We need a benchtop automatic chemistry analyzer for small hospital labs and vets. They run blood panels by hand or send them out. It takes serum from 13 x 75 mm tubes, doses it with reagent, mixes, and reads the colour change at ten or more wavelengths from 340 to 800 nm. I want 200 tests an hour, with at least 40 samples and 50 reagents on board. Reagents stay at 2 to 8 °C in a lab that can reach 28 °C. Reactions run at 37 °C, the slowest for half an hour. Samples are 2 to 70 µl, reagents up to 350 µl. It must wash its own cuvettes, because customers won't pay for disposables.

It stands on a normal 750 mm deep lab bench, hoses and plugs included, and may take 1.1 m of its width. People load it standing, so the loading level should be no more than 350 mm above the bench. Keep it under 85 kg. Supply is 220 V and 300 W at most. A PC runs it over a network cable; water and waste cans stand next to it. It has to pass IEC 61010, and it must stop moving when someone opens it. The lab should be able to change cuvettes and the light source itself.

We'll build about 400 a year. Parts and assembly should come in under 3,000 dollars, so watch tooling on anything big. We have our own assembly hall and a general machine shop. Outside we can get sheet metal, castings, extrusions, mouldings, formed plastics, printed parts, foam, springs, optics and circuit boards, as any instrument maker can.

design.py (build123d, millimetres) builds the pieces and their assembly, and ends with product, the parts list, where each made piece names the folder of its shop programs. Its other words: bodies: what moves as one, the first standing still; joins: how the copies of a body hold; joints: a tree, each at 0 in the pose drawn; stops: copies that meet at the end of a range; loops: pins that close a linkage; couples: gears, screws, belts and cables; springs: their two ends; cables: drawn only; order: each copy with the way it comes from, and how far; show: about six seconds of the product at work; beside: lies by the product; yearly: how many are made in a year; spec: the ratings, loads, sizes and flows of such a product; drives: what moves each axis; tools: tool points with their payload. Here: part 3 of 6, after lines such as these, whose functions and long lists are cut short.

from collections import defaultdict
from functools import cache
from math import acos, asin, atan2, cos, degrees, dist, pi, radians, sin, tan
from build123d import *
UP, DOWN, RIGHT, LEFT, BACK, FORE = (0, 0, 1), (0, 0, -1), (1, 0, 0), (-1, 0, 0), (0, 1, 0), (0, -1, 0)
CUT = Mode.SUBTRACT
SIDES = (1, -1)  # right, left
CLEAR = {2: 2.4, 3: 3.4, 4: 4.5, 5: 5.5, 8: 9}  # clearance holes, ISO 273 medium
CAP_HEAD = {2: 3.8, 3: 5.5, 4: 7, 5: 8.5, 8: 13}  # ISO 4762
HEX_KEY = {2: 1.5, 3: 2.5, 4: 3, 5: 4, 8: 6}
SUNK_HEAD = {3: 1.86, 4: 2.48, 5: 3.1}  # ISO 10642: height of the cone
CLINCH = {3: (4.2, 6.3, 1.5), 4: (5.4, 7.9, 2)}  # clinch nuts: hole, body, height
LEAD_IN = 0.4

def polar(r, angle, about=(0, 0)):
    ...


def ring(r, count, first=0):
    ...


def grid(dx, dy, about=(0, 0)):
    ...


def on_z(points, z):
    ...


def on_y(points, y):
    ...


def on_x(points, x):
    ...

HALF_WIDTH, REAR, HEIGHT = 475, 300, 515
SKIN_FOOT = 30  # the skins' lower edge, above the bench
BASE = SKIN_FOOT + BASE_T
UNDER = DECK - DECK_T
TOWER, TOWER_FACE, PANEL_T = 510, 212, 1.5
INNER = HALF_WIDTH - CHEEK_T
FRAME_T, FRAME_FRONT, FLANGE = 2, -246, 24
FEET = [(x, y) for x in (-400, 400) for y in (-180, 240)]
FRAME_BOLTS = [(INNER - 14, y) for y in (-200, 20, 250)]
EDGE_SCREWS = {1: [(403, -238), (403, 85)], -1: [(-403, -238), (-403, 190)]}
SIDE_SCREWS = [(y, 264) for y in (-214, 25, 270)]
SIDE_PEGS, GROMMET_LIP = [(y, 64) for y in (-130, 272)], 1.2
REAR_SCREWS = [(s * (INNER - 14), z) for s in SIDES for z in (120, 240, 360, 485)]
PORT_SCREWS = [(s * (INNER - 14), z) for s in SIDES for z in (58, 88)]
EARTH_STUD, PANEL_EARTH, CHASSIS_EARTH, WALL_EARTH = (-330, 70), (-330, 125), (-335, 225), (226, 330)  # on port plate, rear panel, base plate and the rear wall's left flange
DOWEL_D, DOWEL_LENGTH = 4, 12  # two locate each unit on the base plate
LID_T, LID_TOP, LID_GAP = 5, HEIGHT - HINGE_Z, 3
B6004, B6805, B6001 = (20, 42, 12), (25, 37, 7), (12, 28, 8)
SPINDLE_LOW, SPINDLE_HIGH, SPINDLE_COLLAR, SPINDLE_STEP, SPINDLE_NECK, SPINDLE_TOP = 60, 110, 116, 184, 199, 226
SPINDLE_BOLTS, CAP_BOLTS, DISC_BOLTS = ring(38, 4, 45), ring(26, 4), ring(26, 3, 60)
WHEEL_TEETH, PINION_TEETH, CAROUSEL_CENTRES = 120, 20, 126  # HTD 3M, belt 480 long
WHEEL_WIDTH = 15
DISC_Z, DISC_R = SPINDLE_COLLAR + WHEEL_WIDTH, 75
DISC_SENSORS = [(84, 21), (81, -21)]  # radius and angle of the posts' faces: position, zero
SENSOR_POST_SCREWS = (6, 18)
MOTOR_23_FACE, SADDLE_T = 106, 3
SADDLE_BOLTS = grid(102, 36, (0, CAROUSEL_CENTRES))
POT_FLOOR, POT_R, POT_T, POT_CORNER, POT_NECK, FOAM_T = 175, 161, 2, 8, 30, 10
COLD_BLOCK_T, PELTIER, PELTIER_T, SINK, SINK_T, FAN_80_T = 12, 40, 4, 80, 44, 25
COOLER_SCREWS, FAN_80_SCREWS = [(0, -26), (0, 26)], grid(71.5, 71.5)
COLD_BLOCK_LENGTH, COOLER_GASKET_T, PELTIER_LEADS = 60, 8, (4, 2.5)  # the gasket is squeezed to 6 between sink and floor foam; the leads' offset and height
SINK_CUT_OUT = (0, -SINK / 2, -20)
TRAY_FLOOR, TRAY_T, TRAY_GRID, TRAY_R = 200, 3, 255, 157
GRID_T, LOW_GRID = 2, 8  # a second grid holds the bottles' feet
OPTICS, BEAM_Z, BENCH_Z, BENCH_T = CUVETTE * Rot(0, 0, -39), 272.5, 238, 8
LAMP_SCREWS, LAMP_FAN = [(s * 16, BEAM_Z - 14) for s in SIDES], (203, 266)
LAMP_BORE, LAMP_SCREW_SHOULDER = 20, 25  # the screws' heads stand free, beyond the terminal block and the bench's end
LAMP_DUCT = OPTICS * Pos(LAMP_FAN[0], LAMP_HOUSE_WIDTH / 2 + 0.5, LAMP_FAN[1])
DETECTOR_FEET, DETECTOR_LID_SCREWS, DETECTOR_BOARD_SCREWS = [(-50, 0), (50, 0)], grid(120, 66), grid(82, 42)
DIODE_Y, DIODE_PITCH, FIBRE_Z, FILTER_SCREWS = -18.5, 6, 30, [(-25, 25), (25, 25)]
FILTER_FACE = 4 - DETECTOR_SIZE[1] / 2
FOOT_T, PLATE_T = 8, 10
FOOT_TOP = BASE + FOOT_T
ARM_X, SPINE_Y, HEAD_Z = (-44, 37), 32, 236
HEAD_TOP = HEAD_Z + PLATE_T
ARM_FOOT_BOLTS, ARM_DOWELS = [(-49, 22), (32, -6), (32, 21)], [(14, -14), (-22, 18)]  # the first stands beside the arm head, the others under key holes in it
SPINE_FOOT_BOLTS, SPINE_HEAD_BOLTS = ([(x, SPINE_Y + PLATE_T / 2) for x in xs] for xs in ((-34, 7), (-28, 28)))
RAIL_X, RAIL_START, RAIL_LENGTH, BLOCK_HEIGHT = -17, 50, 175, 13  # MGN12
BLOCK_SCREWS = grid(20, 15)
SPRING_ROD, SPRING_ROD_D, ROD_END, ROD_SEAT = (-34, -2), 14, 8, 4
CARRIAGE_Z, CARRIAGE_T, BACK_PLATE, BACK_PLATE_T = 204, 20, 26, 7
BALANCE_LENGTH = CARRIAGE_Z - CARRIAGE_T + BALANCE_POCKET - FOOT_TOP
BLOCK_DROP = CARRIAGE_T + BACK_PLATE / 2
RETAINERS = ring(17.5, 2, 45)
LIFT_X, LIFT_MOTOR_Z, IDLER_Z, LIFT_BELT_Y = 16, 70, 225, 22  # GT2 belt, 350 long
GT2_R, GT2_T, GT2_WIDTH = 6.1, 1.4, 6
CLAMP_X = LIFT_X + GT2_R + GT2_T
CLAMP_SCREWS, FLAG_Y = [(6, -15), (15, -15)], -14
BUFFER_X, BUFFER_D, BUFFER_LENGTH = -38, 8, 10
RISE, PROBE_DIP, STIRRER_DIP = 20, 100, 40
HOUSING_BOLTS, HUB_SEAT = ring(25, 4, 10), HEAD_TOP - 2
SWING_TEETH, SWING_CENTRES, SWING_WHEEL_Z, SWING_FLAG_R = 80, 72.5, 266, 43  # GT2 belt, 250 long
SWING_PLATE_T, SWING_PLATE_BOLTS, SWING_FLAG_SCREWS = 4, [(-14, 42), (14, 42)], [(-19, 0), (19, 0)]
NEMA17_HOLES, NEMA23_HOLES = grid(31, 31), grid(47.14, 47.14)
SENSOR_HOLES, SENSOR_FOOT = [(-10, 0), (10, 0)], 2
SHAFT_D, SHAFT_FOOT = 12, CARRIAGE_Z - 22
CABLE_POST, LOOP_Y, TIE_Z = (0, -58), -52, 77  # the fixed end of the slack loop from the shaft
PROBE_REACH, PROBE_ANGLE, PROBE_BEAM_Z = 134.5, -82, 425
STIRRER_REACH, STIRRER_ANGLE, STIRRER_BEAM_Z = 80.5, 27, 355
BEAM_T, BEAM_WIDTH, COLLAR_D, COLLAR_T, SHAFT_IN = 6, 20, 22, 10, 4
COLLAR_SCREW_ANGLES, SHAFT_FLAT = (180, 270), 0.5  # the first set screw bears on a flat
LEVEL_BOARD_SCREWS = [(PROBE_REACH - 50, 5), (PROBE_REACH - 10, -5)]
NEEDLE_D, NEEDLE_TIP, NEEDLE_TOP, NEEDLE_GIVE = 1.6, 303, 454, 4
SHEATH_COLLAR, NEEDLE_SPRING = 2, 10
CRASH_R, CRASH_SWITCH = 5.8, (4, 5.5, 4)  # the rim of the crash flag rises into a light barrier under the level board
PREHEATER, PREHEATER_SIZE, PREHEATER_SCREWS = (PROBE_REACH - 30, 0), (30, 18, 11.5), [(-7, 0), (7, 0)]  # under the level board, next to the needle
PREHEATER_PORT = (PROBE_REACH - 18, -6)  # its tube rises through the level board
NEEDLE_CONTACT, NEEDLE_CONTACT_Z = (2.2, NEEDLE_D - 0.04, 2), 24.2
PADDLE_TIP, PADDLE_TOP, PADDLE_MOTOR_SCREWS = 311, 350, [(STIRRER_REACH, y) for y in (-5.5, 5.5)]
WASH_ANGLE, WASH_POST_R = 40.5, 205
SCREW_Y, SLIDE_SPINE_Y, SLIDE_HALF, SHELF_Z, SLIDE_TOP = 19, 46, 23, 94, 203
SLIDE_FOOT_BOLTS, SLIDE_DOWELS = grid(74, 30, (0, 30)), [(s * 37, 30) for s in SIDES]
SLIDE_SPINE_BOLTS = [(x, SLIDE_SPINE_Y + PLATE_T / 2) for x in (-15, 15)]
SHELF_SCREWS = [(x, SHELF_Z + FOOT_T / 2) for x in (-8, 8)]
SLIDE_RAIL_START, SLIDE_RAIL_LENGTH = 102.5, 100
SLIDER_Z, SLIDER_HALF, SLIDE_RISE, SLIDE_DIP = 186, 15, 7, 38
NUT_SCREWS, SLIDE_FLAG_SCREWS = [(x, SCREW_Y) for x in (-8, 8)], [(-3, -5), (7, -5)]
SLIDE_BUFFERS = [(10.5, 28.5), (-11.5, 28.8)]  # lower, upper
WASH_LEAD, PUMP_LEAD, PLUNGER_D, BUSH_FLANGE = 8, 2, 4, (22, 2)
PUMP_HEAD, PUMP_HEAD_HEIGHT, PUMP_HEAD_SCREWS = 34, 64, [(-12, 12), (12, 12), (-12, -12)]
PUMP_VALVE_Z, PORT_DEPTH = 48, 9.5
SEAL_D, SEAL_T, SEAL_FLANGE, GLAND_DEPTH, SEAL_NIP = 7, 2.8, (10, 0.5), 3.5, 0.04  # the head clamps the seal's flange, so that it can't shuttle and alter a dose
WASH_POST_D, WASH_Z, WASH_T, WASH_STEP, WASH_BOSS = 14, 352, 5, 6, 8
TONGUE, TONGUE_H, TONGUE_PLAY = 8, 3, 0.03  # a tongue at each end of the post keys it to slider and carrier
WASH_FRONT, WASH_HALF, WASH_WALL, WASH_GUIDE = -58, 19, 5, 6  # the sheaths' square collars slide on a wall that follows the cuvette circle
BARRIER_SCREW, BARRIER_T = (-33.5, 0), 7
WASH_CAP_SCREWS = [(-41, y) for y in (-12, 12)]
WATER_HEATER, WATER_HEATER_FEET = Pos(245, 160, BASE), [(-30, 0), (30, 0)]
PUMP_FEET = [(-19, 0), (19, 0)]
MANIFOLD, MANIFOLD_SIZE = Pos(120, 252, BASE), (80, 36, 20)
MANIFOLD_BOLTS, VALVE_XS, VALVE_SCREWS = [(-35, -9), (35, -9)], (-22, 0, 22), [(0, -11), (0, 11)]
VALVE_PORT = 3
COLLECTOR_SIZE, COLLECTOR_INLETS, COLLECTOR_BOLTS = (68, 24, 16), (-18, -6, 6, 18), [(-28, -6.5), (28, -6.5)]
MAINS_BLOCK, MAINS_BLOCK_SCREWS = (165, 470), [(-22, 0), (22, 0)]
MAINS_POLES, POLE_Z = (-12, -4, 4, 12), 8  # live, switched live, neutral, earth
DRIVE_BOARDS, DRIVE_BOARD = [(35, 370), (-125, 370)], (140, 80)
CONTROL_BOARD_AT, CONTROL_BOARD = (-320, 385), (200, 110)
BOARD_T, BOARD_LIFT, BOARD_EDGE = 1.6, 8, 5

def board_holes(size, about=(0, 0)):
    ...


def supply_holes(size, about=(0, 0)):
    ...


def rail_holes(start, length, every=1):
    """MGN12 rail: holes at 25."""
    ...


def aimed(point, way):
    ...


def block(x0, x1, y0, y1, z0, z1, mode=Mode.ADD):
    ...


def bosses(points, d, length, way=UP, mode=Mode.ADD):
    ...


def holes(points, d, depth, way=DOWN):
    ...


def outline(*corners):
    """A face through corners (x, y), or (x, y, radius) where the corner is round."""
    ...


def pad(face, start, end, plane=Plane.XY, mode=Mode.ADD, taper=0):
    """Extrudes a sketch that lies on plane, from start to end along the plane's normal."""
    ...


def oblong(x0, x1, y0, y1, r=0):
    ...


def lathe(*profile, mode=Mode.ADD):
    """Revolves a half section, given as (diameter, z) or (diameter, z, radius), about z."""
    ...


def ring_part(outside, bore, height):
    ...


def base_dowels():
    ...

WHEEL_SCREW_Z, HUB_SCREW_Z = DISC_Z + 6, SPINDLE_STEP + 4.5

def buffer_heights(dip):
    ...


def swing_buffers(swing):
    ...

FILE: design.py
@cache
def make_pump_head():
    half, top, (rim, step) = PUMP_HEAD / 2, PUMP_HEAD_HEIGHT, SEAL_FLANGE
    with BuildPart() as part:
        block(-half, half, -half, half, 0, top)
        holes([(0, 0, 0)], 4.5, top - 11, UP)
        lathe((0, 0), (rim + 0.2, 0), (rim + 0.2, step), (SEAL_D + 0.6, step), (SEAL_D, step + 0.3), (SEAL_D, GLAND_DEPTH), (0, GLAND_DEPTH), mode=CUT)  # the seal's gland
        holes([(0, 0, top)], 1.5, 11)
        for point, way in (((0, 0, top), DOWN), ((half, -half + 7, PUMP_VALVE_Z + VALVE_PORT), LEFT)):  # 1/4-28 flat-bottom ports, to the needle and for water
            holes([point], 6.35, PORT_DEPTH - 2, way)
            holes([point], 4.2, PORT_DEPTH, way)
        holes([(0, -half, PUMP_VALVE_Z - VALVE_PORT)], 1.5, half, BACK)
        holes([(0, -half, PUMP_VALVE_Z + VALVE_PORT)], 1.5, 8, BACK)
        holes([(half, -half + 7, PUMP_VALVE_Z + VALVE_PORT)], 1.5, half + 1, LEFT)
        holes([(0, -half, PUMP_VALVE_Z + y) for _, y in VALVE_SCREWS], 3, 9.5, BACK)
        holes(on_z(PUMP_HEAD_SCREWS, 0), 3, 12, UP)
    return part.part


def flanged_bush(d, bore):
    """Fills the slide head's bore and counterbore."""
    rim, step = BUSH_FLANGE[0], PLATE_T - BUSH_FLANGE[1]
    with BuildPart() as part:
        lathe((bore, 0), (d - 2 * LEAD_IN, 0), (d, LEAD_IN), (d, step), (rim, step), (rim, PLATE_T), (bore, PLATE_T))
    return part.part


@cache
def make_seal_retainer():  # the pump head clamps its flange
    return flanged_bush(17.95, PLUNGER_D + 0.2)


@cache
def make_manifold():
    x, y, top = MANIFOLD_SIZE[0] / 2, MANIFOLD_SIZE[1] / 2, MANIFOLD_SIZE[2]
    with BuildPart() as part:
        block(-x, x, -y, y, 0, top)
        holes(on_z(MANIFOLD_BOLTS, top), CLEAR[4], top)
        holes([(x, VALVE_PORT + 1, 6)], 4.2, 2 * x, LEFT)  # the gallery
        for s in SIDES:
            holes([(s * x, VALVE_PORT + 1, 6)], 5, 7, (-s, 0, 0))
        holes([(v, s * VALVE_PORT, top) for v in VALVE_XS for s in SIDES], 1.8, 14)
        holes([(v, -y, 6) for v in VALVE_XS], 2.5, y - VALVE_PORT + 1.2, BACK)
        holes([(v, -y, 6) for v in VALVE_XS], 5, 7, BACK)
        holes([(v, sy, top) for v in VALVE_XS for _, sy in VALVE_SCREWS], 3, 9.5)
    return part.part


@cache
def make_drain_collector():
    x, y, top = COLLECTOR_SIZE[0] / 2, COLLECTOR_SIZE[1] / 2, COLLECTOR_SIZE[2]
    with BuildPart() as part:
        block(-x, x, -y, y, 0, top)
        holes(on_z(COLLECTOR_BOLTS, top), CLEAR[4], top)
        holes([(x, 3, 6)], 4.2, 2 * x, LEFT)  # the gallery
        for s in SIDES:
            holes([(s * x, 3, 6)], 5, 7, (-s, 0, 0))
        holes([(v, 3, top) for v in COLLECTOR_INLETS], 3, 9.5)
        holes([(v, 3, top) for v in COLLECTOR_INLETS], 5, 6)
    return part.part


# ================================================================ circuit boards
def bare_board(x0, x1, y0, y1, screws, others=()):
    with BuildPart() as part:
        pad(oblong(x0, x1, y0, y1, 2), 0, BOARD_T)
        holes(on_z([*screws, *others], BOARD_T), 3.2, BOARD_T)
    return part.part


@cache
def make_control_board():
    x, y = CONTROL_BOARD[0] / 2, CONTROL_BOARD[1] / 2
    return bare_board(-x, x, -y, y, board_holes(CONTROL_BOARD))


@cache
def make_drive_board():
    x, y = DRIVE_BOARD[0] / 2, DRIVE_BOARD[1] / 2
    return bare_board(-x, x, -y, y, board_holes(DRIVE_BOARD))


@cache
def make_level_board():  # the needle and the preheater's tube pass through it
    return bare_board(PROBE_REACH - 60, PROBE_REACH + 7, -10, 10, LEVEL_BOARD_SCREWS, [(PROBE_REACH, 0), PREHEATER_PORT])


@cache
def make_detector_board():
    return bare_board(-45, 45, -25, 25, DETECTOR_BOARD_SCREWS)


# ================================================================ standard parts and bought units, modelled simply
def hexagon(across, z0, z1, mode=Mode.ADD):
    pad(outline(*ring(across / 2 / cos(radians(30)), 6)), z0, z1, mode=mode)


@cache
def make_screw(standard, d, length):
    head = {"ISO4762": lambda: [(d, 0), (CAP_HEAD[d], 0), (CAP_HEAD[d], 0.9 * d), (CAP_HEAD[d] - 0.2 * d, d), (0, d)],
            "ISO7380": lambda: [(d, 0), (1.9 * d, 0), (1.9 * d, 0.55 * d, 0.45 * d), (0, 0.55 * d)],
            "ISO10642": lambda: [(d, -SUNK_HEAD[d]), (2.24 * d, 0), (0, 0)],
            "ISO4026": lambda: [(d, 0), (0, 0)],
            "TAPPING": lambda: [(d, 0), (5.6, 0), (5.6, 2.4, 1.4), (0, 2.4)],
            "SEMS": lambda: [(d, 0), (9, 0), (9, 0.8), (5.6, 0.8), (5.6, 3.2, 1.4), (0, 3.2)]}[standard]()
    top = head[-1][1]
    with BuildPart() as part:
        lathe((0, -length), (0.77 * d, -length), (d, 0.12 * d - length), *head)
        hexagon(HEX_KEY[round(d)] * {"ISO4762": 1, "ISO4026": 0.6}.get(standard, 0.8), top, top - 0.4 * d, CUT)
    return part.part


@cache
def make_thumb_screw(d, length):
    with BuildPart() as part:
        lathe((0, -length), (d, -length), (d, 0), (1.6 * d, 0), (1.6 * d, 1.25 * d), (2.4 * d, 1.25 * d), (2.4 * d, 2.25 * d, 0.6), (0, 2.25 * d))
    return part.part


@cache
def make_knob_screw(d, length, shoulder, head, height):
    """A thumb screw with a large head on a shoulder."""
    with BuildPart() as part:
        lathe((0, -length), (d, -length), (d, 0), (2 * d, 0), (2 * d, shoulder), (head, shoulder, 0.6), (head, shoulder + height, 1), (0, shoulder + height))
    return part.part


@cache
def make_hex_part(across, bore, height):  # nuts, spacers
    with BuildPart() as part:
        hexagon(across, 0, height)
        holes([(0, 0, 0)], bore, height, UP)
    return part.part


@cache
def make_clinch_nut(d):
    hole, body, height = CLINCH[d]
    with BuildPart() as part:
        lathe((d, -0.9), (hole, -0.9), (hole, 0), (body, 0), (body, height), (d, height))
    return part.part

@cache
def make_cable_post():  # with its tie round the leads
    with BuildPart() as part:
        bosses([(0, 0, 0)], 8, TIE_Z + 4 - BASE)
        holes([(0, 0, 0)], 4, 13, UP)
        with BuildSketch(Plane.XY.offset(TIE_Z - BASE)):
            with Locations((0, LOOP_Y - CABLE_POST[1])):
                SlotOverall(13.6, 5.6)
                SlotOverall(11.6, 3.6, mode=CUT)
        extrude(amount=2.5)
    return part.part


@cache
def make_tray_post():
    height = TRAY_GRID - TRAY_FLOOR - LOW_GRID - GRID_T
    with BuildPart() as part:
        hexagon(5.5, 0, height)
        holes([(0, 0, 0)], 3, 9, UP)
        holes([(0, 0, height)], 3, 9)
    return part.part


make_ring = cache(ring_part)  # washers, spacers, bearing rings


@cache
def make_pin(d, length):
    with BuildPart() as part:
        lathe((0, 0), (d - 0.4, 0), (d, 0.5), (d, length - 0.5), (d - 0.4, length), (0, length))
    return part.part


def make_inner_ring(size):
    return make_ring(round(size[0] + 0.32 * (size[1] - size[0]), 1), size[0], size[2])


def make_outer_ring(size):
    return make_ring(size[1], round(size[0] + 0.32 * (size[1] - size[0]), 1) + 0.1, size[2])


@cache
def make_circlip(groove, outside, t):  # DIN 471
    with BuildPart() as part:
        add(ring_part(outside, groove, t))
        block(0, outside, -1, 1, 0, t, CUT)
    return part.part


@cache
def make_e_clip(groove, outside, t):  # DIN 6799
    with BuildPart() as part:
        add(ring_part(outside, groove, t))
        block(0, outside, -0.42 * groove, 0.42 * groove, 0, t, CUT)
    return part.part


@cache
def make_stud_part(d, length, body, height, bore=0):
    """A body above z = 0 on a threaded stud: feet, buffers, sensors."""
    with BuildPart() as part:
        lathe((bore, -length), (d, -length), (d, 0), (body, 0), (body, height, min(body / 10, height / 3)), (bore, height))
    return part.part


@cache
def make_foot():
    with BuildPart() as part:
        lathe((0, 0), (42, 0), (42, 8, 2), (34, 14), (16, 17), (16, SKIN_FOOT), (8, SKIN_FOOT), (8, BASE), (0, BASE))
    return part.part


@cache
def make_screw_cap():
    with BuildPart() as part:
        lathe((8.2, -2.5), (10.3, -2.5), (10.3, 0), (13, 0), (12, 1.4, 1), (0, 1.4), (0, 0), (8.2, 0))
    return part.part


@cache
def make_bumper():
    with BuildPart() as part:
        bosses([(0, 0, 0)], 10, LID_GAP, DOWN)
    return part.part


@cache
def make_barb(bore=2):  # M5; a captive sealing ring lies in the face of its hexagon
    with BuildPart() as part:
        lathe((0, -4), (5, -4), (5, 0), (3.6, 0), (3.6, 7), (4.4, 7), (3.2, 12), (0, 12))
        hexagon(8, 0, 3)
        holes([(0, 0, 12)], 2, 14)
        holes([(0, 0, -2)], bore, 2)
    return part.part


@cache
def make_needle_contact():  # slit, so that it springs
    outside, _, height = NEEDLE_CONTACT
    with BuildPart() as part:
        add(ring_part(*NEEDLE_CONTACT))
        block(-0.15, 0.15, -outside, 0, 0, height, CUT)
    return part.part


@cache
def make_drain_barb():  # M8, with a captive sealing ring
    with BuildPart() as part:
        lathe((0, -5), (8, -5), (8, 0), (7.6, 0), (7.6, 11), (8.4, 11), (7.2, 16), (0, 16))
        hexagon(12, 0, 4)
        holes([(0, 0, 16)], 5, 21)
    return part.part


@cache
def make_tube_fitting(tube):  # its ferrule grips the tube and seals on the port's flat bottom
    with BuildPart() as part:
        lathe((1.5, -PORT_DEPTH), (4.1, -PORT_DEPTH), (4.1, -5.5), (6.35, -5.5), (6.35, 2), (9, 2), (9, 12, 0.8), (tube, 12), (tube, -5), (1.5, -5))
    return part.part


@cache
def make_drain_port():
    with BuildPart() as part:
        lathe((6, -24), (7.2, -24), (8.4, -19), (7.6, -19), (7.6, -10), (10, -10), (10, 0), (16, 0), (16, 4), (7.6, 4), (7.6, 12), (8.4, 12), (7.2, 20), (6, 20))
    return part.part


@cache
def make_water_port():
    with BuildPart() as part:
        lathe((2, -24), (3.2, -24), (4.4, -19), (3.6, -19), (3.6, -10), (10, -10), (10, 0), (16, 0), (16, 4), (7, 4), (7, 12), (8.4, 12), (6.4, 20), (4, 20), (4, -8), (2, -8))
    return part.part


def stepper_case(size, length, pilot, screws, thread, depth, shaft):
    """z = 0 is the mounting face; the plug is on the side toward +y."""
    with BuildPart() as part:
        for z0, z1, cut in ((0, -9, 0.1), (-9, 9 - length, 0.17), (9 - length, -length, 0.1)):
            a, b = size / 2, size / 2 - cut * size
            pad(outline((a, -b), (a, b), (b, a), (-b, a), (-a, b), (-a, -b), (-b, -a), (b, -a)), z0, z1)
        bosses([(0, 0, 0)], pilot, 2)
        block(-8, 8, size / 2, size / 2 + 5, 1 - length, 8 - length)
        holes([(0, 0, 2)], shaft + 0.06, length - 1)
        holes([(0, 0, -9)], 0.6 * size + 0.4, length - 18)
        holes(on_z(screws, 0), thread, depth)
    return part.part


def stepper_rotor(size, length, shaft, reach, flat=True):
    with BuildPart() as part:
        bosses([(0, 0, 3.5 - length)], shaft, length - 3.5 + reach)
        bosses([(0, 0, -9.1)], 0.6 * size, length - 18.2, DOWN)
        if flat:
            block(shaft / 2 - 0.5, shaft, -shaft, shaft, 4, reach, CUT)
    return part.part


@cache
def make_carousel_motor():
    return stepper_case(57, 56, 38.1, NEMA23_HOLES, 4, 7, 8)


@cache
def make_carousel_rotor():
    return stepper_rotor(57, 56, 8, 24)


@cache
def make_arm_motor():
    return stepper_case(42, 40, 22, NEMA17_HOLES, 3, 4.5, 5)


@cache
def make_arm_rotor():
    return stepper_rotor(42, 40, 5, 24)


@cache
def make_screw_motor():
    return stepper_case(42, 40, 22, NEMA17_HOLES, 3, 4.5, 8)


@cache
def make_lead_screw():  # Tr8, one with the motor's rotor
    return stepper_rotor(42, 40, 8, SLIDE_TOP - SHELF_Z - 3, False)


@cache
def make_lead_nut():
    with BuildPart() as part:
        lathe((8.06, -10), (10.2, -10), (10.2, 0), (22, 0), (22, 3.5), (8.06, 3.5))
        holes([(x, 0, 3.5) for x, _ in NUT_SCREWS], CLEAR[3], 3.5)
    return part.part


def pulley_r(teeth, pitch):
    return round(teeth * pitch / (2 * pi) - 0.127 * pitch, 1)


def toothed(teeth, pitch, z0, z1):
    with BuildSketch() as wheel:
        Circle(pulley_r(teeth, pitch))
        with PolarLocations(pulley_r(teeth, pitch) - 0.1 * pitch, teeth, 180 / teeth):
            Circle(0.28 * pitch, mode=CUT)
    pad(wheel.sketch, z0, z1)


@cache
def make_pinion(pitch, bore, hub, width):  # 20 teeth, hub first
    with BuildPart() as part:
        bosses([(0, 0, 0)], hub, 7)
        toothed(PINION_TEETH, pitch, 7, 7 + width)
        bosses([(0, 0, 7 + width)], hub, 1)
        holes([(0, 0, 0)], bore, width + 8, UP)
        holes([(hub / 2, 0, 3.5)], 3, hub / 2, LEFT)
    return part.part


@cache
def make_carousel_wheel():
    with BuildPart() as part:
        toothed(WHEEL_TEETH, 3, 0, WHEEL_WIDTH)
        lathe((66, 0), (100, 0), (100, 9), (66, 9), mode=CUT)
        bosses([(0, 0, WHEEL_WIDTH)], 36, 12)
        holes([(0, 0, 0)], 20, WHEEL_WIDTH + 12, UP)
        holes([(18, 0, WHEEL_SCREW_Z - SPINDLE_COLLAR)], 5, 10, LEFT)
        holes(on_z(DISC_BOLTS, WHEEL_WIDTH), 3, 10)
    return part.part


@cache
def make_swing_wheel():
    with BuildPart() as part:
        toothed(SWING_TEETH, 2, 0, 9)
        bosses([(0, 0, 9)], 37, 8)
        holes([(0, 0, 0)], 25, 17, UP)
        holes([(18.5, 0, 13)], 4, 8, LEFT)
        holes(on_z(SWING_FLAG_SCREWS, 0), 3, 8, UP)
    return part.part


@cache
def make_idler():
    with BuildPart() as part:
        lathe((7.06, 0), (16, 0), (16, 1), (2 * GT2_R, 1), (2 * GT2_R, 9), (16, 9), (16, 10), (10, 10), (10, 7.4), (7.06, 7.4))
    return part.part


@cache
def make_idler_axle():
    with BuildPart() as part:
        lathe((0, -10), (4, -10), (4, -2), (9, -2), (9, -0.1), (7, -0.1), (7, 7.5), (9.5, 7.5), (9.5, 10), (0, 10))
        hexagon(3, 10, 7, CUT)
    return part.part


@cache
def make_belt(r0, r1, centres, t, width):
    """A belt round a wheel at the origin and one on +y."""
    slant = degrees(asin((r0 - r1) / centres))
    with BuildPart() as part:
        for grow, mode in ((t, Mode.ADD), (0, CUT)):
            near = [polar(r0 + grow, a) for a in (180 - slant, 270, slant)]
            far = [polar(r1 + grow, a, (0, centres)) for a in (slant, 90, 180 - slant)]
            with BuildSketch():
                with BuildLine():
                    ThreePointArc(*near)
                    Line(near[2], far[0])
                    ThreePointArc(*far)
                    Line(far[2], near[0])
                make_face()
            extrude(amount=width, dir=UP, mode=mode)
    return part.part


@cache
def make_rail(length):  # MGN12: along z, its back at y = 0
    with BuildPart() as part:
        pad(outline((-6, 0), (-6, -4.5), (-5, -5.5), (-6, -6.5), (-6, -8), (6, -8), (6, -6.5), (5, -5.5), (6, -4.5), (6, 0)), 0, length)
        screws = [(0, -8, z) for z in rail_holes(0, length)]
        holes(screws, 3.5, 8, BACK)
        holes(screws, 6, 4.5, BACK)
    return part.part


@cache
def make_rail_block():  # MGN12C
    with BuildPart() as part:
        block(-13.5, 13.5, -BLOCK_HEIGHT, -3, -17.35, 17.35)
        pad(outline((-6.02, 0), (-6.02, -4.5), (-5.03, -5.5), (-6.02, -6.5), (-6.02, -8.03), (6.02, -8.03), (6.02, -6.5), (5.03, -5.5), (6.02, -4.5), (6.02, 0)), -18, 18, mode=CUT)
        holes(on_y(BLOCK_SCREWS, -BLOCK_HEIGHT), 3, 3.5, BACK)
    return part.part


SPLINE_TRACKS = ring(SHAFT_D / 2 + 0.4, 2, 135)


@cache
def make_spline_shaft(beam_z):  # hollow, with two ball tracks, a flat for the arm and grooves for DIN 471 12
    length = beam_z + SHAFT_IN - SHAFT_FOOT
    with BuildPart() as part:
        lathe((7, 0), (SHAFT_D - 1, 0), (SHAFT_D, 0.5), (SHAFT_D, length - 1), (SHAFT_D - 1, length), (7, length))
        holes(on_z(SPLINE_TRACKS, 28), 2.2, length, UP)
        block(-SHAFT_D, SHAFT_FLAT - SHAFT_D / 2, -4, 4, length - SHAFT_IN - COLLAR_T + 1, length - SHAFT_IN - 1, CUT)
        for z in (CARRIAGE_Z - SHAFT_FOOT, CARRIAGE_Z - SHAFT_FOOT - 2 * B6001[2] - 1.05):
            lathe((11.5, z), (13, z), (13, z + 1.05), (11.5, z + 1.05), mode=CUT)
    return part.part


@cache
def make_spline_nut():
    with BuildPart() as part:
        add(ring_part(21, SHAFT_D + 0.04, 35))
        bosses(on_z(SPLINE_TRACKS, 0), 2.17, 35)
    return part.part


@cache
def make_slot_sensor():
    with BuildPart() as part:
        block(-13, 13, -3.5, 3.5, 0, SENSOR_FOOT)
        block(-6.5, 6.5, -3.5, 3.5, 0, 14)
        block(-2.5, 2.5, -3.5, 3.5, 4, 14, CUT)
        holes(on_z(SENSOR_HOLES, SENSOR_FOOT), CLEAR[3], SENSOR_FOOT)
    return part.part


@cache
def make_fan(size, t, pitch, screw):
    with BuildPart() as part:
        pad(oblong(-size / 2, size / 2, -size / 2, size / 2, size / 16), 0, t)
        holes([(0, 0, t)], 0.95 * size, t)
        holes(on_z(grid(pitch, pitch), t), CLEAR[screw], t)
        bosses([(0, 0, 0)], 0.42 * size, t - 1)
        for k in range(4):
            with Locations(Rot(0, 0, 45 + 90 * k) * Pos(0.34 * size, 0, 1)):
                Box(0.3 * size, 0.04 * size, 2)
        for k in range(7):
            with Locations(Rot(0, 0, 360 * k / 7) * Pos(0.31 * size, 0, t / 2 + 0.5) * Rot(35, 0, 0)):
                Box(0.27 * size, 0.17 * size, 0.015 * size)
    return part.part


def sink_section():
    """The heat sink's profile: a base, ten fins and two ribs that take the fan's screws."""
    fins = [(x + dx, z) for x in [4.5 * (k - 4.5) for k in range(10)] for dx, z in ((-0.9, -8), (-0.6, -SINK_T), (0.6, -SINK_T), (0.9, -8))]
    return [(-SINK / 2, 0), (-SINK / 2, -SINK_T), (-31, -SINK_T), (-31, -8), *fins, (31, -8), (31, -SINK_T), (SINK / 2, -SINK_T), (SINK / 2, 0)]


@cache
def make_heat_sink():
    with BuildPart() as part:
        pad(outline(*sink_section()), -SINK / 2, SINK / 2, Plane.YZ)
        holes(on_z(COOLER_SCREWS, 0), 4, 8)
        holes(on_z(FAN_80_SCREWS, -SINK_T), 4, 10, UP)
        holes([SINK_CUT_OUT], 4, 7, BACK)
    return part.part


@cache
def make_peltier():
    with BuildPart() as part:
        block(-PELTIER / 2, PELTIER / 2, -PELTIER / 2, PELTIER / 2, 0, PELTIER_T)
    return part.part


@cache
def make_cooler_gasket():  # shuts module and cold block off from moist air, and grips the module's leads
    offset, height = PELTIER_LEADS
    with BuildPart() as part:
        pad(oblong(-PELTIER / 2 - FOAM_T, PELTIER / 2 + FOAM_T, -SINK / 2, SINK / 2, 3), 0, COOLER_GASKET_T)
        block(-PELTIER / 2, PELTIER / 2, -COLD_BLOCK_LENGTH / 2, COLD_BLOCK_LENGTH / 2, 0, COOLER_GASKET_T, CUT)
        holes([(PELTIER / 2, s * offset, height) for s in SIDES], 2, FOAM_T, RIGHT)
    return part.part


@cache
def make_lamp():  # on its prefocused flange, with a terminal block; z points away from the beam
    with BuildPart() as part:
        pad(oblong(-21, 21, -22, 13, 3), 0, 3)
        lathe((0, -29), (9, -29, 4), (9, -10), (15, -10), (15, -5), (LAMP_BORE - 1.1, -5), (LAMP_BORE - 0.1, -4.5), (LAMP_BORE - 0.1, 0), (0, 0))  # a spigot centres it
        block(-10, 10, -9, 7, 3, 17)
        holes([(y, z - BEAM_Z, 3) for y, z in LAMP_SCREWS], CLEAR[3], 3)
    return part.part


@cache
def make_lens():
    with BuildPart() as part:
        lathe((0, 0), (12, 0), (12, 3, 2), (0, 4))
    return part.part


@cache
def make_filter_bar():  # the light enters at its end, and leaves in twelve colours through its underside
    with BuildPart() as part:
        block(-37, 37, FILTER_FACE, DIODE_Y + 5, 12, 36)
        holes([(37, DIODE_Y, FIBRE_Z)], 6, 2, LEFT)
        with Locations((0, DIODE_Y, 15.5)):
            with GridLocations(DIODE_PITCH, 0, 12, 1):
                Box(DIODE_PITCH - 0.4, 8.6, 7, mode=CUT)
        block(5 * DIODE_PITCH, 6 * DIODE_PITCH + 0.5, DIODE_Y - 4.3, DIODE_Y + 4.3, 12, 19, mode=CUT)  # a wider one for the ultraviolet diode's can
        holes(on_y(FILTER_SCREWS, FILTER_FACE), 3, 8, BACK)
    return part.part


@cache
def make_paddle_motor():
    with BuildPart() as part:
        lathe((0, 20), (16, 20, 1), (16, 0), (6, 0), (6, -1.5), (2.04, -1.5), (2.04, 3), (9.2, 3), (9.2, 16), (0, 16))
        holes([(0, y, 0) for _, y in PADDLE_MOTOR_SCREWS], 2, 2.8, UP)
    return part.part


@cache
def make_paddle_rotor():
    with BuildPart() as part:
        lathe((0, 15.9), (9, 15.9), (9, 3.1), (2, 3.1), (2, PADDLE_TOP - STIRRER_BEAM_Z - BEAM_T), (0, PADDLE_TOP - STIRRER_BEAM_Z - BEAM_T))
    return part.part


@cache
def make_post_bush():
    return flanged_bush(18.08, WASH_POST_D + 0.03)


@cache
def make_plunger():  # 4 across: 500 microlitres in 40 of stroke
    with BuildPart() as part:
        lathe((0, 0), (14, 0), (14, 9.5), (PLUNGER_D, 9.5), (PLUNGER_D, 71, 0.5), (0, 71))
        holes([(0, 0, 0)], 5, 8, UP)
    return part.part


@cache
def make_plunger_seal():  # as fitted; the spring in its groove, which spreads the lips, is left out
    (rim, step), bore, outside, lip = SEAL_FLANGE, PLUNGER_D - SEAL_NIP, SEAL_D + SEAL_NIP, 0.4
    with BuildPart() as part:
        lathe((bore, 0), (rim, 0), (rim, step + SEAL_NIP), (outside, step + SEAL_NIP), (outside, SEAL_T), (outside - 2 * lip, SEAL_T), (outside - 2 * lip, 1),
              (bore + 2 * lip, 1), (bore + 2 * lip, SEAL_T), (bore, SEAL_T))
    return part.part


@cache
def make_valve():
    with BuildPart() as part:
        pad(oblong(-8, 8, -14.5, 14.5, 2), 0, 5)
        block(-7.5, 7.5, -7.5, 7.5, 5, 30)
        block(-4, 4, -3, 3, 30, 34)
        holes(on_z(VALVE_SCREWS, 5), CLEAR[3], 5)
        holes([(0, s * VALVE_PORT, 0) for s in SIDES], 1.5, 3, UP)
    return part.part


@cache
def make_pump():
    with BuildPart() as part:
        pad(oblong(-24, 24, -10, 10, 3), 0, 5)
        block(-14, 14, -34, 8, 5, 38)
        bosses([(0, 8, 22)], 28, 34, BACK)
        bosses([(s * 7, -24, 38) for s in SIDES], 4.4, 10)
        holes([(s * 7, -24, 48) for s in SIDES], 2.4, 14)
        holes(on_z(PUMP_FEET, 5), CLEAR[4], 5)
    return part.part


@cache
def make_vacuum_pump():
    with BuildPart() as part:
        add(make_pump())
        pad(oblong(-19, 19, -42, -11, 4), 5, 38)  # its larger diaphragm head
    return part.part


@cache
def make_water_heater():
    with BuildPart() as part:
        pad(oblong(-36, 36, -10, 10, 3), 0, 5)
        block(-24, 24, -12, 12, 0, 26)
        bosses([(s * 15, 0, 26) for s in SIDES], 4.4, 10)
        holes([(s * 15, 0, 36) for s in SIDES], 2.4, 14)
        holes(on_z(WATER_HEATER_FEET, 5), CLEAR[4], 5)
    return part.part


@cache
def make_preheater():
    x, y, height = PREHEATER_SIZE[0] / 2, PREHEATER_SIZE[1] / 2, PREHEATER_SIZE[2]
    with BuildPart() as part:
        pad(oblong(-x, x, -y, y, 3), 0, height)
        holes(on_z(PREHEATER_SCREWS, 0), 3, 5, UP)
    return part.part


@cache
def make_crash_switch():  # hangs under z = 0
    x, y, height = CRASH_SWITCH[0] / 2, CRASH_SWITCH[1] / 2, CRASH_SWITCH[2]
    with BuildPart() as part:
        block(-x, x, -y, y, -height, 0)
        block(-x, x, -1.5, 1.5, -height, -1.2, CUT)
    return part.part


@cache
def make_wash_barrier():  # its beam runs along the carrier's wall, 1.5 above the sheaths' collars
    back = WASH_CAP_SCREWS[0][0] + 4
    with BuildPart() as part:
        pad(oblong(back - 16, back + BARRIER_T, -WASH_HALF - 4, WASH_HALF + 4, 1.5), 0, BARRIER_T)
        block(back - 16, back, -WASH_HALF - 0.5, WASH_HALF + 0.5, 0, BARRIER_T, CUT)
        holes(on_z([BARRIER_SCREW], BARRIER_T), CLEAR[3], BARRIER_T)
    return part.part


@cache
def make_supply(size):
    x, y, height = size[0] / 2, size[1] / 2, size[2]
    with BuildPart() as part:
        block(-x, x, -y, y, 0, height)
        block(-x + 3, x - 3, -y, -y + 12, 18, height, CUT)  # the terminals
        for sx, sy in supply_holes(size):
            block(sx - 6, sx + 6, sy - 5, sy + 5, 0, 1.5)
        with Locations((0, 8, height)):
            with GridLocations(9, 0, 8, 1):
                Box(3, size[1] - 40, 2, mode=CUT)
        holes(on_z(supply_holes(size), 1.5), CLEAR[3], 1.5)
    return part.part


@cache
def make_mains_block():
    with BuildPart() as part:
        block(-27, 27, -11, 11, 0, 3)
        block(-17, 17, -11, 11, 3, 18)
        for x in MAINS_POLES:
            block(x - 2.5, x + 2.5, -8, 8, POLE_Z, 18, CUT)
        holes(on_z(MAINS_BLOCK_SCREWS, 3), CLEAR[3], 3)
    return part.part


@cache
def make_mains_pole():
    with BuildPart() as part:
        block(-2.5, 2.5, -8, 8, 0, 5)
    return part.part


@cache
def make_panel_part(width, height, depth, recess):
    """A snap-in socket: its bezel lies on z = 0."""
    with BuildPart() as part:
        block(-width / 2, width / 2, -height / 2, height / 2, -depth, 0)
        pad(oblong(-width / 2 - 1.5, width / 2 + 1.5, -height / 2 - 1.5, height / 2 + 1.5, 1), 0, 2)
        block(-recess[0] / 2, recess[0] / 2, -recess[1] / 2, recess[1] / 2, -12, 2, CUT)
        for s in SIDES:
            pad(outline((-PANEL_T, s * height / 2), (-PANEL_T, s * (height / 2 + 0.7)), (-7, s * height / 2)), -3, 3, Plane((0, 0, 0), x_dir=UP, z_dir=LEFT))
    return part.part


@cache
def make_rocker():
    with BuildPart() as part:
        block(-9.5, 9.5, -6.35, 6.35, -11, 0)
        block(-3.9, 3.9, -2.4, 2.4, -17.1, -11)
        block(-10.5, 10.5, -7.5, 7.5, 0, 2)
        pad(outline((-8.3, 2), (8.3, 2), (8.3, 5.1), (-8.3, 3.1)), -5, 5, Plane.XZ)
    return part.part


# ================================================================ where each copy stands, on which body, and in which order it is fitted
PLACES, BODIES, JOINS, JOINTS = defaultdict(list), defaultdict(list, frame=[]), [], []
LOOPS, COUPLES, DRIVES, STOPS, SPRINGS, TOOLS = [], [], [], [], [], []
SCREW_NAMES = {"ISO4762": "Cap screw", "ISO7380": "Button screw", "ISO10642": "Sunk screw", "ISO4026": "Set screw", "TAPPING": "Tapping screw", "SEMS": "Washer screw"}
SCREWS = {}


def numbers(vector):
    return [round(v, 4) + 0 for v in vector]


class Bench:
    """A unit as it is built up. Places and ways are given in its own frame."""

    def __init__(self, frame=Pos(), body="frame"):
        self.frame, self.body, self.steps = frame, body, []

    def at(self, frame, body=None):
        """The same build, seen from another frame or body."""
        view = Bench(self.frame * frame, body or self.body)
        view.steps = self.steps
        return view

    def point(self, *p):
        return numbers((self.frame * Pos(*p)).position)

    def way(self, way):
        return numbers((self.frame * Pos(*way)).position - self.frame.position)

    def copy(self, name, place, body=None):
        PLACES[name].append(self.frame * place)
        BODIES[body or self.body].append(f"{name}-{len(PLACES[name])}")
        return f"{name}-{len(PLACES[name])}"

    def step(self, copies, way=UP, travel=300, **how):
        self.steps.append({"put": copies, **(how or {"from": self.way(way), "travel": travel})})
        return copies

    def put(self, name, place=Pos(), way=UP, body=None, **how):
        return self.step([self.copy(name, place, body)], way, **how)[0]

    def many(self, name, places, way=UP, body=None, **how):
        return self.step([self.copy(name, place, body) for place in places], way, **how)

    def unit(self, names, place, bodies, way=UP, **how):
        """The fixed and the moving part of a bought unit."""
        return self.step([self.copy(name, place, body) for name, body in zip(names, bodies)], way, **how)

    def screws(self, standard, d, length, points, way=UP, body=None, then=None):
        """then: the way on, for screws that sit in a recess."""
        name = f"{SCREW_NAMES[standard]} {'M' * (standard != 'TAPPING')}{d}x{length}"
        SCREWS[name] = (standard, d, length)
        how = {"path": [self.way([v * (length + 3) for v in way]), self.way(then)]} if then else {"travel": length + 3}
        return self.many(name, [aimed(p, way) for p in points], way, body, **how)

    def take(self, name, other, way=UP, travel=300, **how):
        """Fits what was built aside."""
        self.steps.append({"group": name, "steps": other.steps})
        self.step(["@" + name], way, travel, **how)

    def joint(self, name, kind, on, at, axis, span=None, **more):
        JOINTS.append({"name": name, "type": kind, "on": on, "moves": name, "at": self.point(*at), "axis": self.way(axis), **({"range": span} if span else {}), **more})


def join(kind, first, *others):
    JOINS.extend([first, other, kind] for other in others)


def standing(points, z):
    return [Pos(x, y, z) for x, y in points]


def bearing(bench, size, z, fixed, turning):
    name = {B6004: "6004", B6805: "6805", B6001: "6001"}[size]
    return bench.unit((f"Outer ring {name}", f"Inner ring {name}"), Pos(0, 0, z), (fixed, turning), travel=80)


def motor_with_pinion(main, name, kind, place, hub_z):
    """A stepper with its pulley, built aside. place: the motor's face."""
    bench, big = Bench(main.frame * place), kind == "Carousel"
    motor = bench.unit((f"{kind} motor", f"{kind} motor rotor"), Pos(), ("frame", name))
    pinion = bench.put(f"{kind} pinion", Pos(0, 0, hub_z), body=name, travel=40)
    bench.screws("ISO4026", 3, 5, [(5 + (3.5 if big else 2), 0, hub_z + 3.5)], RIGHT, name)
    bench.joint(name, "hinge", "frame", (0, 0, -20), UP)
    return bench, motor, pinion


def fit_spindle(main, frame, name):
    """A carousel's spindle, its belt drive and its two optical switches."""
    bench, here = Bench(frame), main.at(frame)
    bench.put("Spindle housing", Pos(0, 0, BASE))
    low = bearing(bench, B6004, SPINDLE_LOW, "frame", name)
    bench.put("Bearing spacer", Pos(0, 0, SPINDLE_LOW + B6004[2]))
    bench.put("Inner spacer", Pos(0, 0, SPINDLE_LOW + B6004[2]), body=name)
    high = bearing(bench, B6004, SPINDLE_HIGH - B6004[2], "frame", name)
    bench.put("Bearing cap", Pos(0, 0, SPINDLE_HIGH))
    bench.screws("ISO7380", 4, 10, on_z(CAP_BOLTS, SPINDLE_HIGH + 2))
    spindle = bench.put("Spindle", body=name)
    bench.put("Spindle washer", Pos(0, 0, SPINDLE_LOW - 2), DOWN, name)
    bench.screws("ISO4762", 8, 16, [(0, 0, SPINDLE_LOW - 2)], DOWN, name)  # clamps the inner rings
    join("press", spindle, low[1], high[1])
    here.take(f"{name} spindle", bench)
    here.screws("ISO4762", 5, 20, on_z(SPINDLE_BOLTS, BASE + 10))
    wheel = here.put("Carousel wheel", Pos(0, 0, SPINDLE_COLLAR), body=name)
    here.screws("ISO4026", 5, 8, [(17, 0, WHEEL_SCREW_Z)], RIGHT, name)
    drive, motor, pinion = motor_with_pinion(here, f"{name} motor", "Carousel", Pos(0, CAROUSEL_CENTRES, MOTOR_23_FACE), 5)
    saddle = Bench(frame * Pos(0, CAROUSEL_CENTRES))
    saddle.steps = drive.steps
    saddle.put("Motor saddle", Pos(0, 0, BASE))
    saddle.screws("ISO4762", 4, 8, on_z(NEMA23_HOLES, MOTOR_23_FACE + SADDLE_T))
    here.take(f"{name} drive", saddle)
    here.screws("ISO4762", 5, 12, on_z(SADDLE_BOLTS, BASE + SADDLE_T))
    belt = here.put("Carousel belt", Pos(0, 0, SPINDLE_COLLAR + 3), in_place="wound")
    here.put("Code disc", Pos(0, 0, DISC_Z), body=name)
    here.screws("ISO4762", 3, 8, on_z(DISC_BOLTS, DISC_Z + 1), body=name)
    for k, (r, angle) in enumerate(DISC_SENSORS):
        stand = Bench(frame * Rot(0, 0, angle) * Pos(r, 0))
        stand.put("Sensor post", Pos(0, 0, BASE))
        fit_sensor(stand, Location(Plane((0, 0, DISC_Z + 0.5), x_dir=UP, z_dir=LEFT)))
        here.take(f"{name} switch {k + 1}", stand, (*polar(1, angle), 0), 30)
    from_below(here, [polar(r + x, angle) for r, angle in DISC_SENSORS for x in SENSOR_POST_SCREWS])
    here.joint(name, "hinge", "frame", (0, 0, SPINDLE_LOW + 25), UP)
    COUPLES.append({"follows": f"{name} motor", "drive": name, "ratio": WHEEL_TEETH / PINION_TEETH, "between": [pinion, wheel], "belt": belt})
    DRIVES.append({"joint": name, "by": motor, "rated": 4, "peak": 6.5, "speed": 150})


def fit_sensor(bench, place, length=6):
    here = bench.at(place)
    here.put("Optical home switch", travel=20)
    here.screws("ISO4762", 3, length, on_z(SENSOR_HOLES, SENSOR_FOOT))


def from_below(bench, points, d=4, length=20):
    bench.screws("ISO4762", d, length, on_z(points, SKIN_FOOT), DOWN)


def fit_rail(bench, name, x, y, start, length, every, block_z, body):
    copies = bench.step([bench.copy(name, Pos(x, y, start)), bench.copy(f"{name} block", Pos(x, y, block_z), body)], FORE)
    bench.screws("ISO4762", 3, 10, [(x, y - 3.5, z) for z in rail_holes(start, length, every)], FORE)
    return copies


def fit_arm_unit(main, frame, name, beam_z, angle, dip, swing_range, speeds):
    """The swing-and-lift unit of probe and stirrer."""
    bench, lift, swing, arm = Bench(frame), f"{name} lift", f"{name} swing", f"{name} arm"
    title, clocked = name.title(), Rot(0, 0, angle - frame.orientation.Z)
    bench.put("Arm spine")
    bench.put("Arm foot", Pos(0, 0, BASE), DOWN)
    bench.screws("ISO10642", 5, 16, on_z(SPINE_FOOT_BOLTS, BASE), DOWN)
    fit_rail(bench, "Lift rail", RAIL_X, SPINE_Y, RAIL_START, RAIL_LENGTH, 3, CARRIAGE_Z - BLOCK_DROP, lift)
    buffers = bench.many("Buffer", [aimed((BUFFER_X, SPINE_Y, z), FORE) for z in buffer_heights(dip)], FORE)
    drive, lift_motor, pinion = motor_with_pinion(bench, f"{lift} motor", "Arm", Location(Plane((LIFT_X, SPINE_Y + PLATE_T, LIFT_MOTOR_Z), x_dir=RIGHT, z_dir=FORE)), 6)
    bench.take(f"{lift} drive", drive, BACK)
    bench.screws("ISO4762", 3, 14, on_y(grid(31, 31, (LIFT_X, LIFT_MOTOR_Z)), SPINE_Y), FORE)
    idler = bench.unit(("Idler axle", "Idler"), aimed((LIFT_X, SPINE_Y - 2, IDLER_Z), FORE), ("frame", f"{name} idler"), FORE)
    belt = bench.put("Lift belt", Location(Plane((LIFT_X, LIFT_BELT_Y + GT2_WIDTH, LIFT_MOTOR_Z), x_dir=RIGHT, z_dir=FORE)), in_place="wound")
    carrier = Bench(frame * Pos(0, 0, CARRIAGE_Z), lift)
    carriage = carrier.put("Carriage")
    pair = [bearing(carrier, B6001, -k * B6001[2], lift, arm) for k in (2, 1)]
    carrier.screws("SEMS", 3, 6, on_z(RETAINERS, 0))
    join("press", carriage, *[b[0] for b in pair])
    spring = carrier.put("Balance spring", Pos(*SPRING_ROD, FOOT_TOP - CARRIAGE_Z), DOWN, "frame")
    bench.take(f"{name} carriage", carrier, FORE)
    bench.screws("ISO4762", 3, 10, on_y(grid(20, 15, (RAIL_X, CARRIAGE_Z - BLOCK_DROP)), SPINE_Y - BLOCK_HEIGHT - BACK_PLATE_T), FORE, lift)
    bench.put("Belt clamp", Pos(CLAMP_X, 0, CARRIAGE_Z), RIGHT, lift)
    bench.screws("ISO4762", 3, 8, [(CLAMP_X + 2, y, CARRIAGE_Z + z) for y, z in CLAMP_SCREWS], RIGHT, lift)
    bench.put("Spring rod", Pos(*SPRING_ROD, FOOT_TOP))
    head = Bench(frame)
    head.put("Arm head", Pos(0, 0, HEAD_Z))
    head.many("Buffer", standing(swing_buffers(swing_range), HEAD_TOP))
    fit_sensor(head, Pos(CLAMP_X + 1, FLAG_Y, HEAD_Z) * Rot(180, 0, 0))
    bench.take(f"{name} head", head)
    bench.screws("ISO10642", 5, 20, on_z(SPINE_HEAD_BOLTS, HEAD_TOP))
    core = Bench(frame * Pos(0, 0, HUB_SEAT), swing)
    hub = core.put("Swing hub")
    nut, shaft = core.step([core.copy("Spline nut", Pos(0, 0, 4) * clocked), core.copy(f"{title} shaft", Pos(0, 0, SHAFT_FOOT - HUB_SEAT) * clocked, arm)])
    upper = [core.unit(("Outer ring 6805", "Inner ring 6805"), Pos(0, 0, k * B6805[2]), ("frame", swing), DOWN) for k in (1, 0)]
    join("snap", hub, core.put("Hub circlip", Pos(0, 0, -1.2), DOWN))
    core.put("Hub housing", body="frame")
    clips = [core.put("Shaft circlip", Pos(0, 0, CARRIAGE_Z - HUB_SEAT), DOWN, arm)]
    bench.take(f"{name} hub", core)
    bench.screws("ISO4762", 3, 12, on_z(HOUSING_BOLTS, HEAD_TOP + 4))
    clips.append(bench.put("Shaft circlip", Pos(0, 0, CARRIAGE_Z - 2 * B6001[2] - 1), DOWN, arm, travel=20))
    join("snap", shaft, *clips)
    join("press", hub, *[b[1] for b in upper])
    join("glue", hub, nut)  # retaining compound
    drive, swing_motor, swing_pinion = motor_with_pinion(bench, f"{swing} motor", "Arm", Pos(0, SWING_CENTRES, HEAD_TOP), 13.5)
    plate = Bench(frame)
    plate.steps = drive.steps
    plate.put("Swing motor plate", Pos(0, 0, HEAD_TOP))
    plate.screws("ISO4762", 3, 8, on_z(grid(31, 31, (0, SWING_CENTRES)), HEAD_TOP + SWING_PLATE_T))
    fit_sensor(plate, Pos(0, SWING_FLAG_R, HEAD_TOP + SWING_PLATE_T) * Rot(0, 0, 90), 5)
    bench.take(f"{swing} drive", plate)
    bench.screws("ISO4762", 4, 12, on_z(SWING_PLATE_BOLTS, HEAD_TOP + SWING_PLATE_T))
    flagged = Bench(frame * Pos(0, 0, SWING_WHEEL_Z), swing)
    wheel = flagged.put("Swing wheel")
    flagged.put("Swing flag", Pos(0, 0, -1), DOWN)
    flagged.screws("ISO7380", 3, 6, on_z(SWING_FLAG_SCREWS, -1), DOWN)
    bench.take(f"{swing} wheel", flagged)
    bench.screws("ISO4026", 4, 6, [(18.5, 0, SWING_WHEEL_Z + 13)], RIGHT, swing)
    swing_belt = bench.put("Swing belt", Pos(0, 0, SWING_WHEEL_Z + 1.5), in_place="wound")
    main.take(f"{name} unit", bench, path=[(0, 0, 10), bench.way((-5, 0, 0)), (0, 0, 300)])
    main.at(frame).screws("ISO4762", 5, 16, on_z(ARM_FOOT_BOLTS[:1], FOOT_TOP), then=(-20, 0, 0))
    main.at(frame).screws("ISO4762", 5, 16, on_z(ARM_FOOT_BOLTS[1:], FOOT_TOP), then=(-30, -70, 0))  # in from the front, under the arm head
    main.at(frame).put("Cable post", Pos(*CABLE_POST, BASE))
    from_below(main.at(frame), [CABLE_POST])

    bench.joint(lift, "slide", "frame", (RAIL_X, SPINE_Y - 5, CARRIAGE_Z - BLOCK_DROP), UP, [-dip, RISE])
    bench.joint(swing, "hinge", "frame", (0, 0, HUB_SEAT + B6805[2]), UP, swing_range)
    bench.joint(arm, "hinge", lift, (0, 0, CARRIAGE_Z - B6001[2]), UP)
    bench.joint(f"{name} idler", "hinge", "frame", (LIFT_X, LIFT_BELT_Y + GT2_WIDTH / 2, IDLER_Z), FORE)
    track = bench.at(clocked)
    # the spline's two ball tracks, as one slot
    LOOPS.append({"between": [swing, arm], "type": "slot", "at": track.point(*polar(SHAFT_D / 2 - 0.3, 135), HUB_SEAT + 20), "axis": track.way((*polar(1, 135), 0)), "along": UP})
    COUPLES.extend([{"follows": f"{swing} motor", "drive": swing, "ratio": SWING_TEETH / PINION_TEETH, "between": [swing_pinion, wheel], "belt": swing_belt},
                    {"follows": f"{lift} motor", "drive": lift, "ratio": 360 / (2 * PINION_TEETH), "between": [pinion, carriage], "belt": belt},  # degrees a millimetre
                    {"follows": f"{name} idler", "drive": f"{lift} motor", "between": [idler[1], pinion], "belt": belt}])
    STOPS.extend({"joint": lift, "at": at, "between": [carriage, buffer]} for at, buffer in zip((RISE, -dip), buffers))
    SPRINGS.append({"copy": spring, "from": ["frame", bench.point(*SPRING_ROD, FOOT_TOP)], "to": [lift, bench.point(*SPRING_ROD, FOOT_TOP + BALANCE_LENGTH)]})
    DRIVES.extend([{"joint": swing, "by": swing_motor, "rated": 1, "peak": 1.5, "speed": speeds[0]}, {"joint": lift, "by": lift_motor, "rated": 38, "peak": 58, "speed": speeds[1]}])

def fit_slide(frame, name, kind, lead, rating, speed):
    """The screw slide of wash head and dosing pump, with its slider's rod and, for the pump, its head, valve and fittings."""
    bench, screw = Bench(frame), f"{name} screw"
    bench.put("Slide spine")
    bench.put("Slide foot", Pos(0, 0, BASE), DOWN)
    bench.screws("ISO10642", 5, 20, on_z(SLIDE_SPINE_BOLTS, BASE), DOWN)
    fit_rail(bench, "Slide rail", 0, SLIDE_SPINE_Y, SLIDE_RAIL_START, SLIDE_RAIL_LENGTH, 3, SLIDER_Z - PLATE_T - BACK_PLATE / 2, name)
    drive = Bench(frame)
    drive.put("Motor shelf", Pos(0, 0, SHELF_Z))
    buffers = [drive.put("Buffer", Pos(*SLIDE_BUFFERS[0], SHELF_Z + FOOT_T))]
    motor = drive.unit((f"{kind} motor", f"{kind} lead screw"), Pos(0, SCREW_Y, SHELF_Z) * Rot(0, 0, 90), ("frame", screw), DOWN)
    drive.screws("ISO4762", 3, 12, on_z(grid(31, 31, (0, SCREW_Y)), SHELF_Z + FOOT_T))
    slider = drive.put("Slider", Pos(0, 0, SLIDER_Z), body=name)
    nut = drive.put(f"{kind} lead nut", Pos(0, SCREW_Y, SLIDER_Z), body=name)
    drive.screws("ISO4762", 3, 10, on_z(NUT_SCREWS, SLIDER_Z + 3.5), body=name)
    drive.put("Slide flag", Pos(SLIDER_HALF, 0, SLIDER_Z), RIGHT, name)
    drive.screws("ISO4762", 3, 8, [(SLIDER_HALF + 2, y, SLIDER_Z + z) for y, z in SLIDE_FLAG_SCREWS], RIGHT, name)
    bench.take(f"{name} drive", drive, FORE)
    bench.screws("ISO4762", 4, 20, on_y(SHELF_SCREWS, SLIDE_SPINE_Y + PLATE_T), BACK)
    bench.screws("ISO4762", 3, 10, on_y(grid(20, 15, (0, SLIDER_Z - PLATE_T - BACK_PLATE / 2)), SLIDE_SPINE_Y - BLOCK_HEIGHT - BACK_PLATE_T), FORE, name)
    rod = bench.put("Wash post", Pos(0, 0, SLIDER_Z - TONGUE_H) * Rot(0, 0, WASH_ANGLE), body=name) if kind == "Wash" else bench.put("Plunger", Pos(0, 0, SLIDER_Z), body=name)
    bench.screws("ISO4762", 5, 16, [(0, 0, SLIDER_Z - PLATE_T)], DOWN, name)
    head = Bench(frame * Pos(0, 0, SLIDE_TOP))
    plate = head.put("Slide head")
    buffers.append(head.put("Buffer", aimed((*SLIDE_BUFFERS[1], 0), DOWN), DOWN))
    fit_sensor(head, Pos(SLIDER_HALF + 1, FLAG_Y) * Rot(180, 0, 0))
    if kind == "Wash":
        join("press", plate, head.put("Post bush"))
    else:
        head.put("Seal retainer")
        head.put("Plunger seal", Pos(0, 0, PLATE_T))
        pump = head.at(Pos(0, 0, PLATE_T))
        pump.put("Pump head")
        head.screws("ISO4762", 3, 20, on_z(PUMP_HEAD_SCREWS, 0), DOWN)
        fit_valve(pump, Location(Plane((0, -PUMP_HEAD / 2, PUMP_VALVE_Z), x_dir=RIGHT, z_dir=FORE)))
        pump.put("Tube fitting", Pos(0, 0, PUMP_HEAD_HEIGHT))
        pump.put("Water fitting", aimed((PUMP_HEAD / 2, 7 - PUMP_HEAD / 2, PUMP_VALVE_Z + VALVE_PORT), RIGHT), RIGHT)
    bench.take(f"{name} head", head)
    bench.screws("ISO10642", 5, 20, on_z(SLIDE_SPINE_BOLTS, SLIDE_TOP + PLATE_T))
    MAIN.take(f"{name} unit", bench)
    MAIN.at(frame).screws("ISO4762", 5, 16, on_z(SLIDE_FOOT_BOLTS, FOOT_TOP))
    bench.joint(name, "slide", "frame", (0, SLIDE_SPINE_Y - 5, SLIDER_Z - PLATE_T - BACK_PLATE / 2), UP, [-SLIDE_DIP, SLIDE_RISE])
    bench.joint(screw, "hinge", "frame", (0, SCREW_Y, SHELF_Z - 20), UP)
    COUPLES.append({"follows": screw, "drive": name, "ratio": -360 / lead, "between": [motor[1], nut], "unit": True})
    STOPS.extend({"joint": name, "at": at, "between": [slider, buffer]} for at, buffer in zip((-SLIDE_DIP, SLIDE_RISE), buffers))
    DRIVES.append({"joint": name, "by": motor, "rated": rating, "peak": 1.5 * rating, "speed": speed})
    return rod


def fit_valve(bench, place):
    here = bench.at(place)
    here.put("Solenoid valve", travel=20)
    here.screws("ISO4762", 3, 12, on_z(VALVE_SCREWS, 5))


def fit_needle(bench, name, aside, on, seat):
    """A needle, cemented in its sheath and built aside, that gives way upward against a spring."""
    bench.take(name, aside)
    spring = bench.put("Needle spring", bench.frame.inverse() * aside.frame * Pos(0, 0, seat + SHEATH_COLLAR), body=on)
    aside.joint(name, "slide", on, (0, 0, seat), UP, [0, NEEDLE_GIVE])
    SPRINGS.append({"copy": spring, "from": [name, aside.point(0, 0, seat + SHEATH_COLLAR)], "to": [on, aside.point(0, 0, seat + SHEATH_COLLAR + NEEDLE_SPRING)]})


def needle_stops(name, sheath, seat, roof):
    STOPS.extend({"joint": name, "at": at, "between": [sheath, other]} for at, other in ((0, seat), (NEEDLE_GIVE, roof)))


def fit_beam(main, frame, bench, name, screws):
    """Locks an arm to its shaft and puts its cover on."""
    here = main.at(frame, f"{name} arm")
    here.take(f"{name} beam", bench)
    for angle, deeper in zip(COLLAR_SCREW_ANGLES, (SHAFT_FLAT, 0)):
        here.screws("ISO4026", 4, 5, [(*polar(COLLAR_D / 2 - deeper, angle), -COLLAR_T / 2)], (*polar(1, angle), 0))
    here.put(f"{name.title()} cover")
    here.screws("TAPPING", 2.9, 16, on_z(screws, 0), DOWN)


def clinch_nuts(bench, d, points, way):
    return bench.many(f"Clinch nut M{d}", [aimed(p, way) for p in points], way, travel=5)


def fit_chassis(main):
    base = main.put("Base plate", Pos(0, 0, SKIN_FOOT))
    join("press", base, *main.many("Base dowel", standing(base_dowels(), BASE - DOWEL_LENGTH / 2)))
    join("glue", base, main.put("Lamp duct", LAMP_DUCT))
    main.many("Levelling foot", standing(FEET, 0), DOWN, travel=15)
    for s, name in zip(SIDES, ("End frame right", "End frame left")):
        bench = Bench()
        frame, rear = bench.put(name), [p for p in REAR_SCREWS + PORT_SCREWS if s * p[0] > 0]
        for points, way in ((on_z(EDGE_SCREWS[s], UNDER - FRAME_T), DOWN), (on_y(rear, REAR - PANEL_T - FRAME_T), FORE), (on_x(SIDE_SCREWS, s * (INNER - FRAME_T)), (-s, 0, 0))):
            join("press", frame, *clinch_nuts(bench, 4, points, way))
        join("press", frame, *bench.many("Panel grommet", [aimed(p, (s, 0, 0)) for p in on_x(SIDE_PEGS, s * INNER)], (s, 0, 0), travel=10))
        main.take(name.lower(), bench)
        main.screws("ISO4762", 5, 12, [(s * x, y, BASE + FRAME_T) for x, y in FRAME_BOLTS])
    main.put("Earth washer", Pos(*CHASSIS_EARTH, BASE))
    main.screws("ISO4762", 4, 8, [(*CHASSIS_EARTH, BASE + 0.5)])
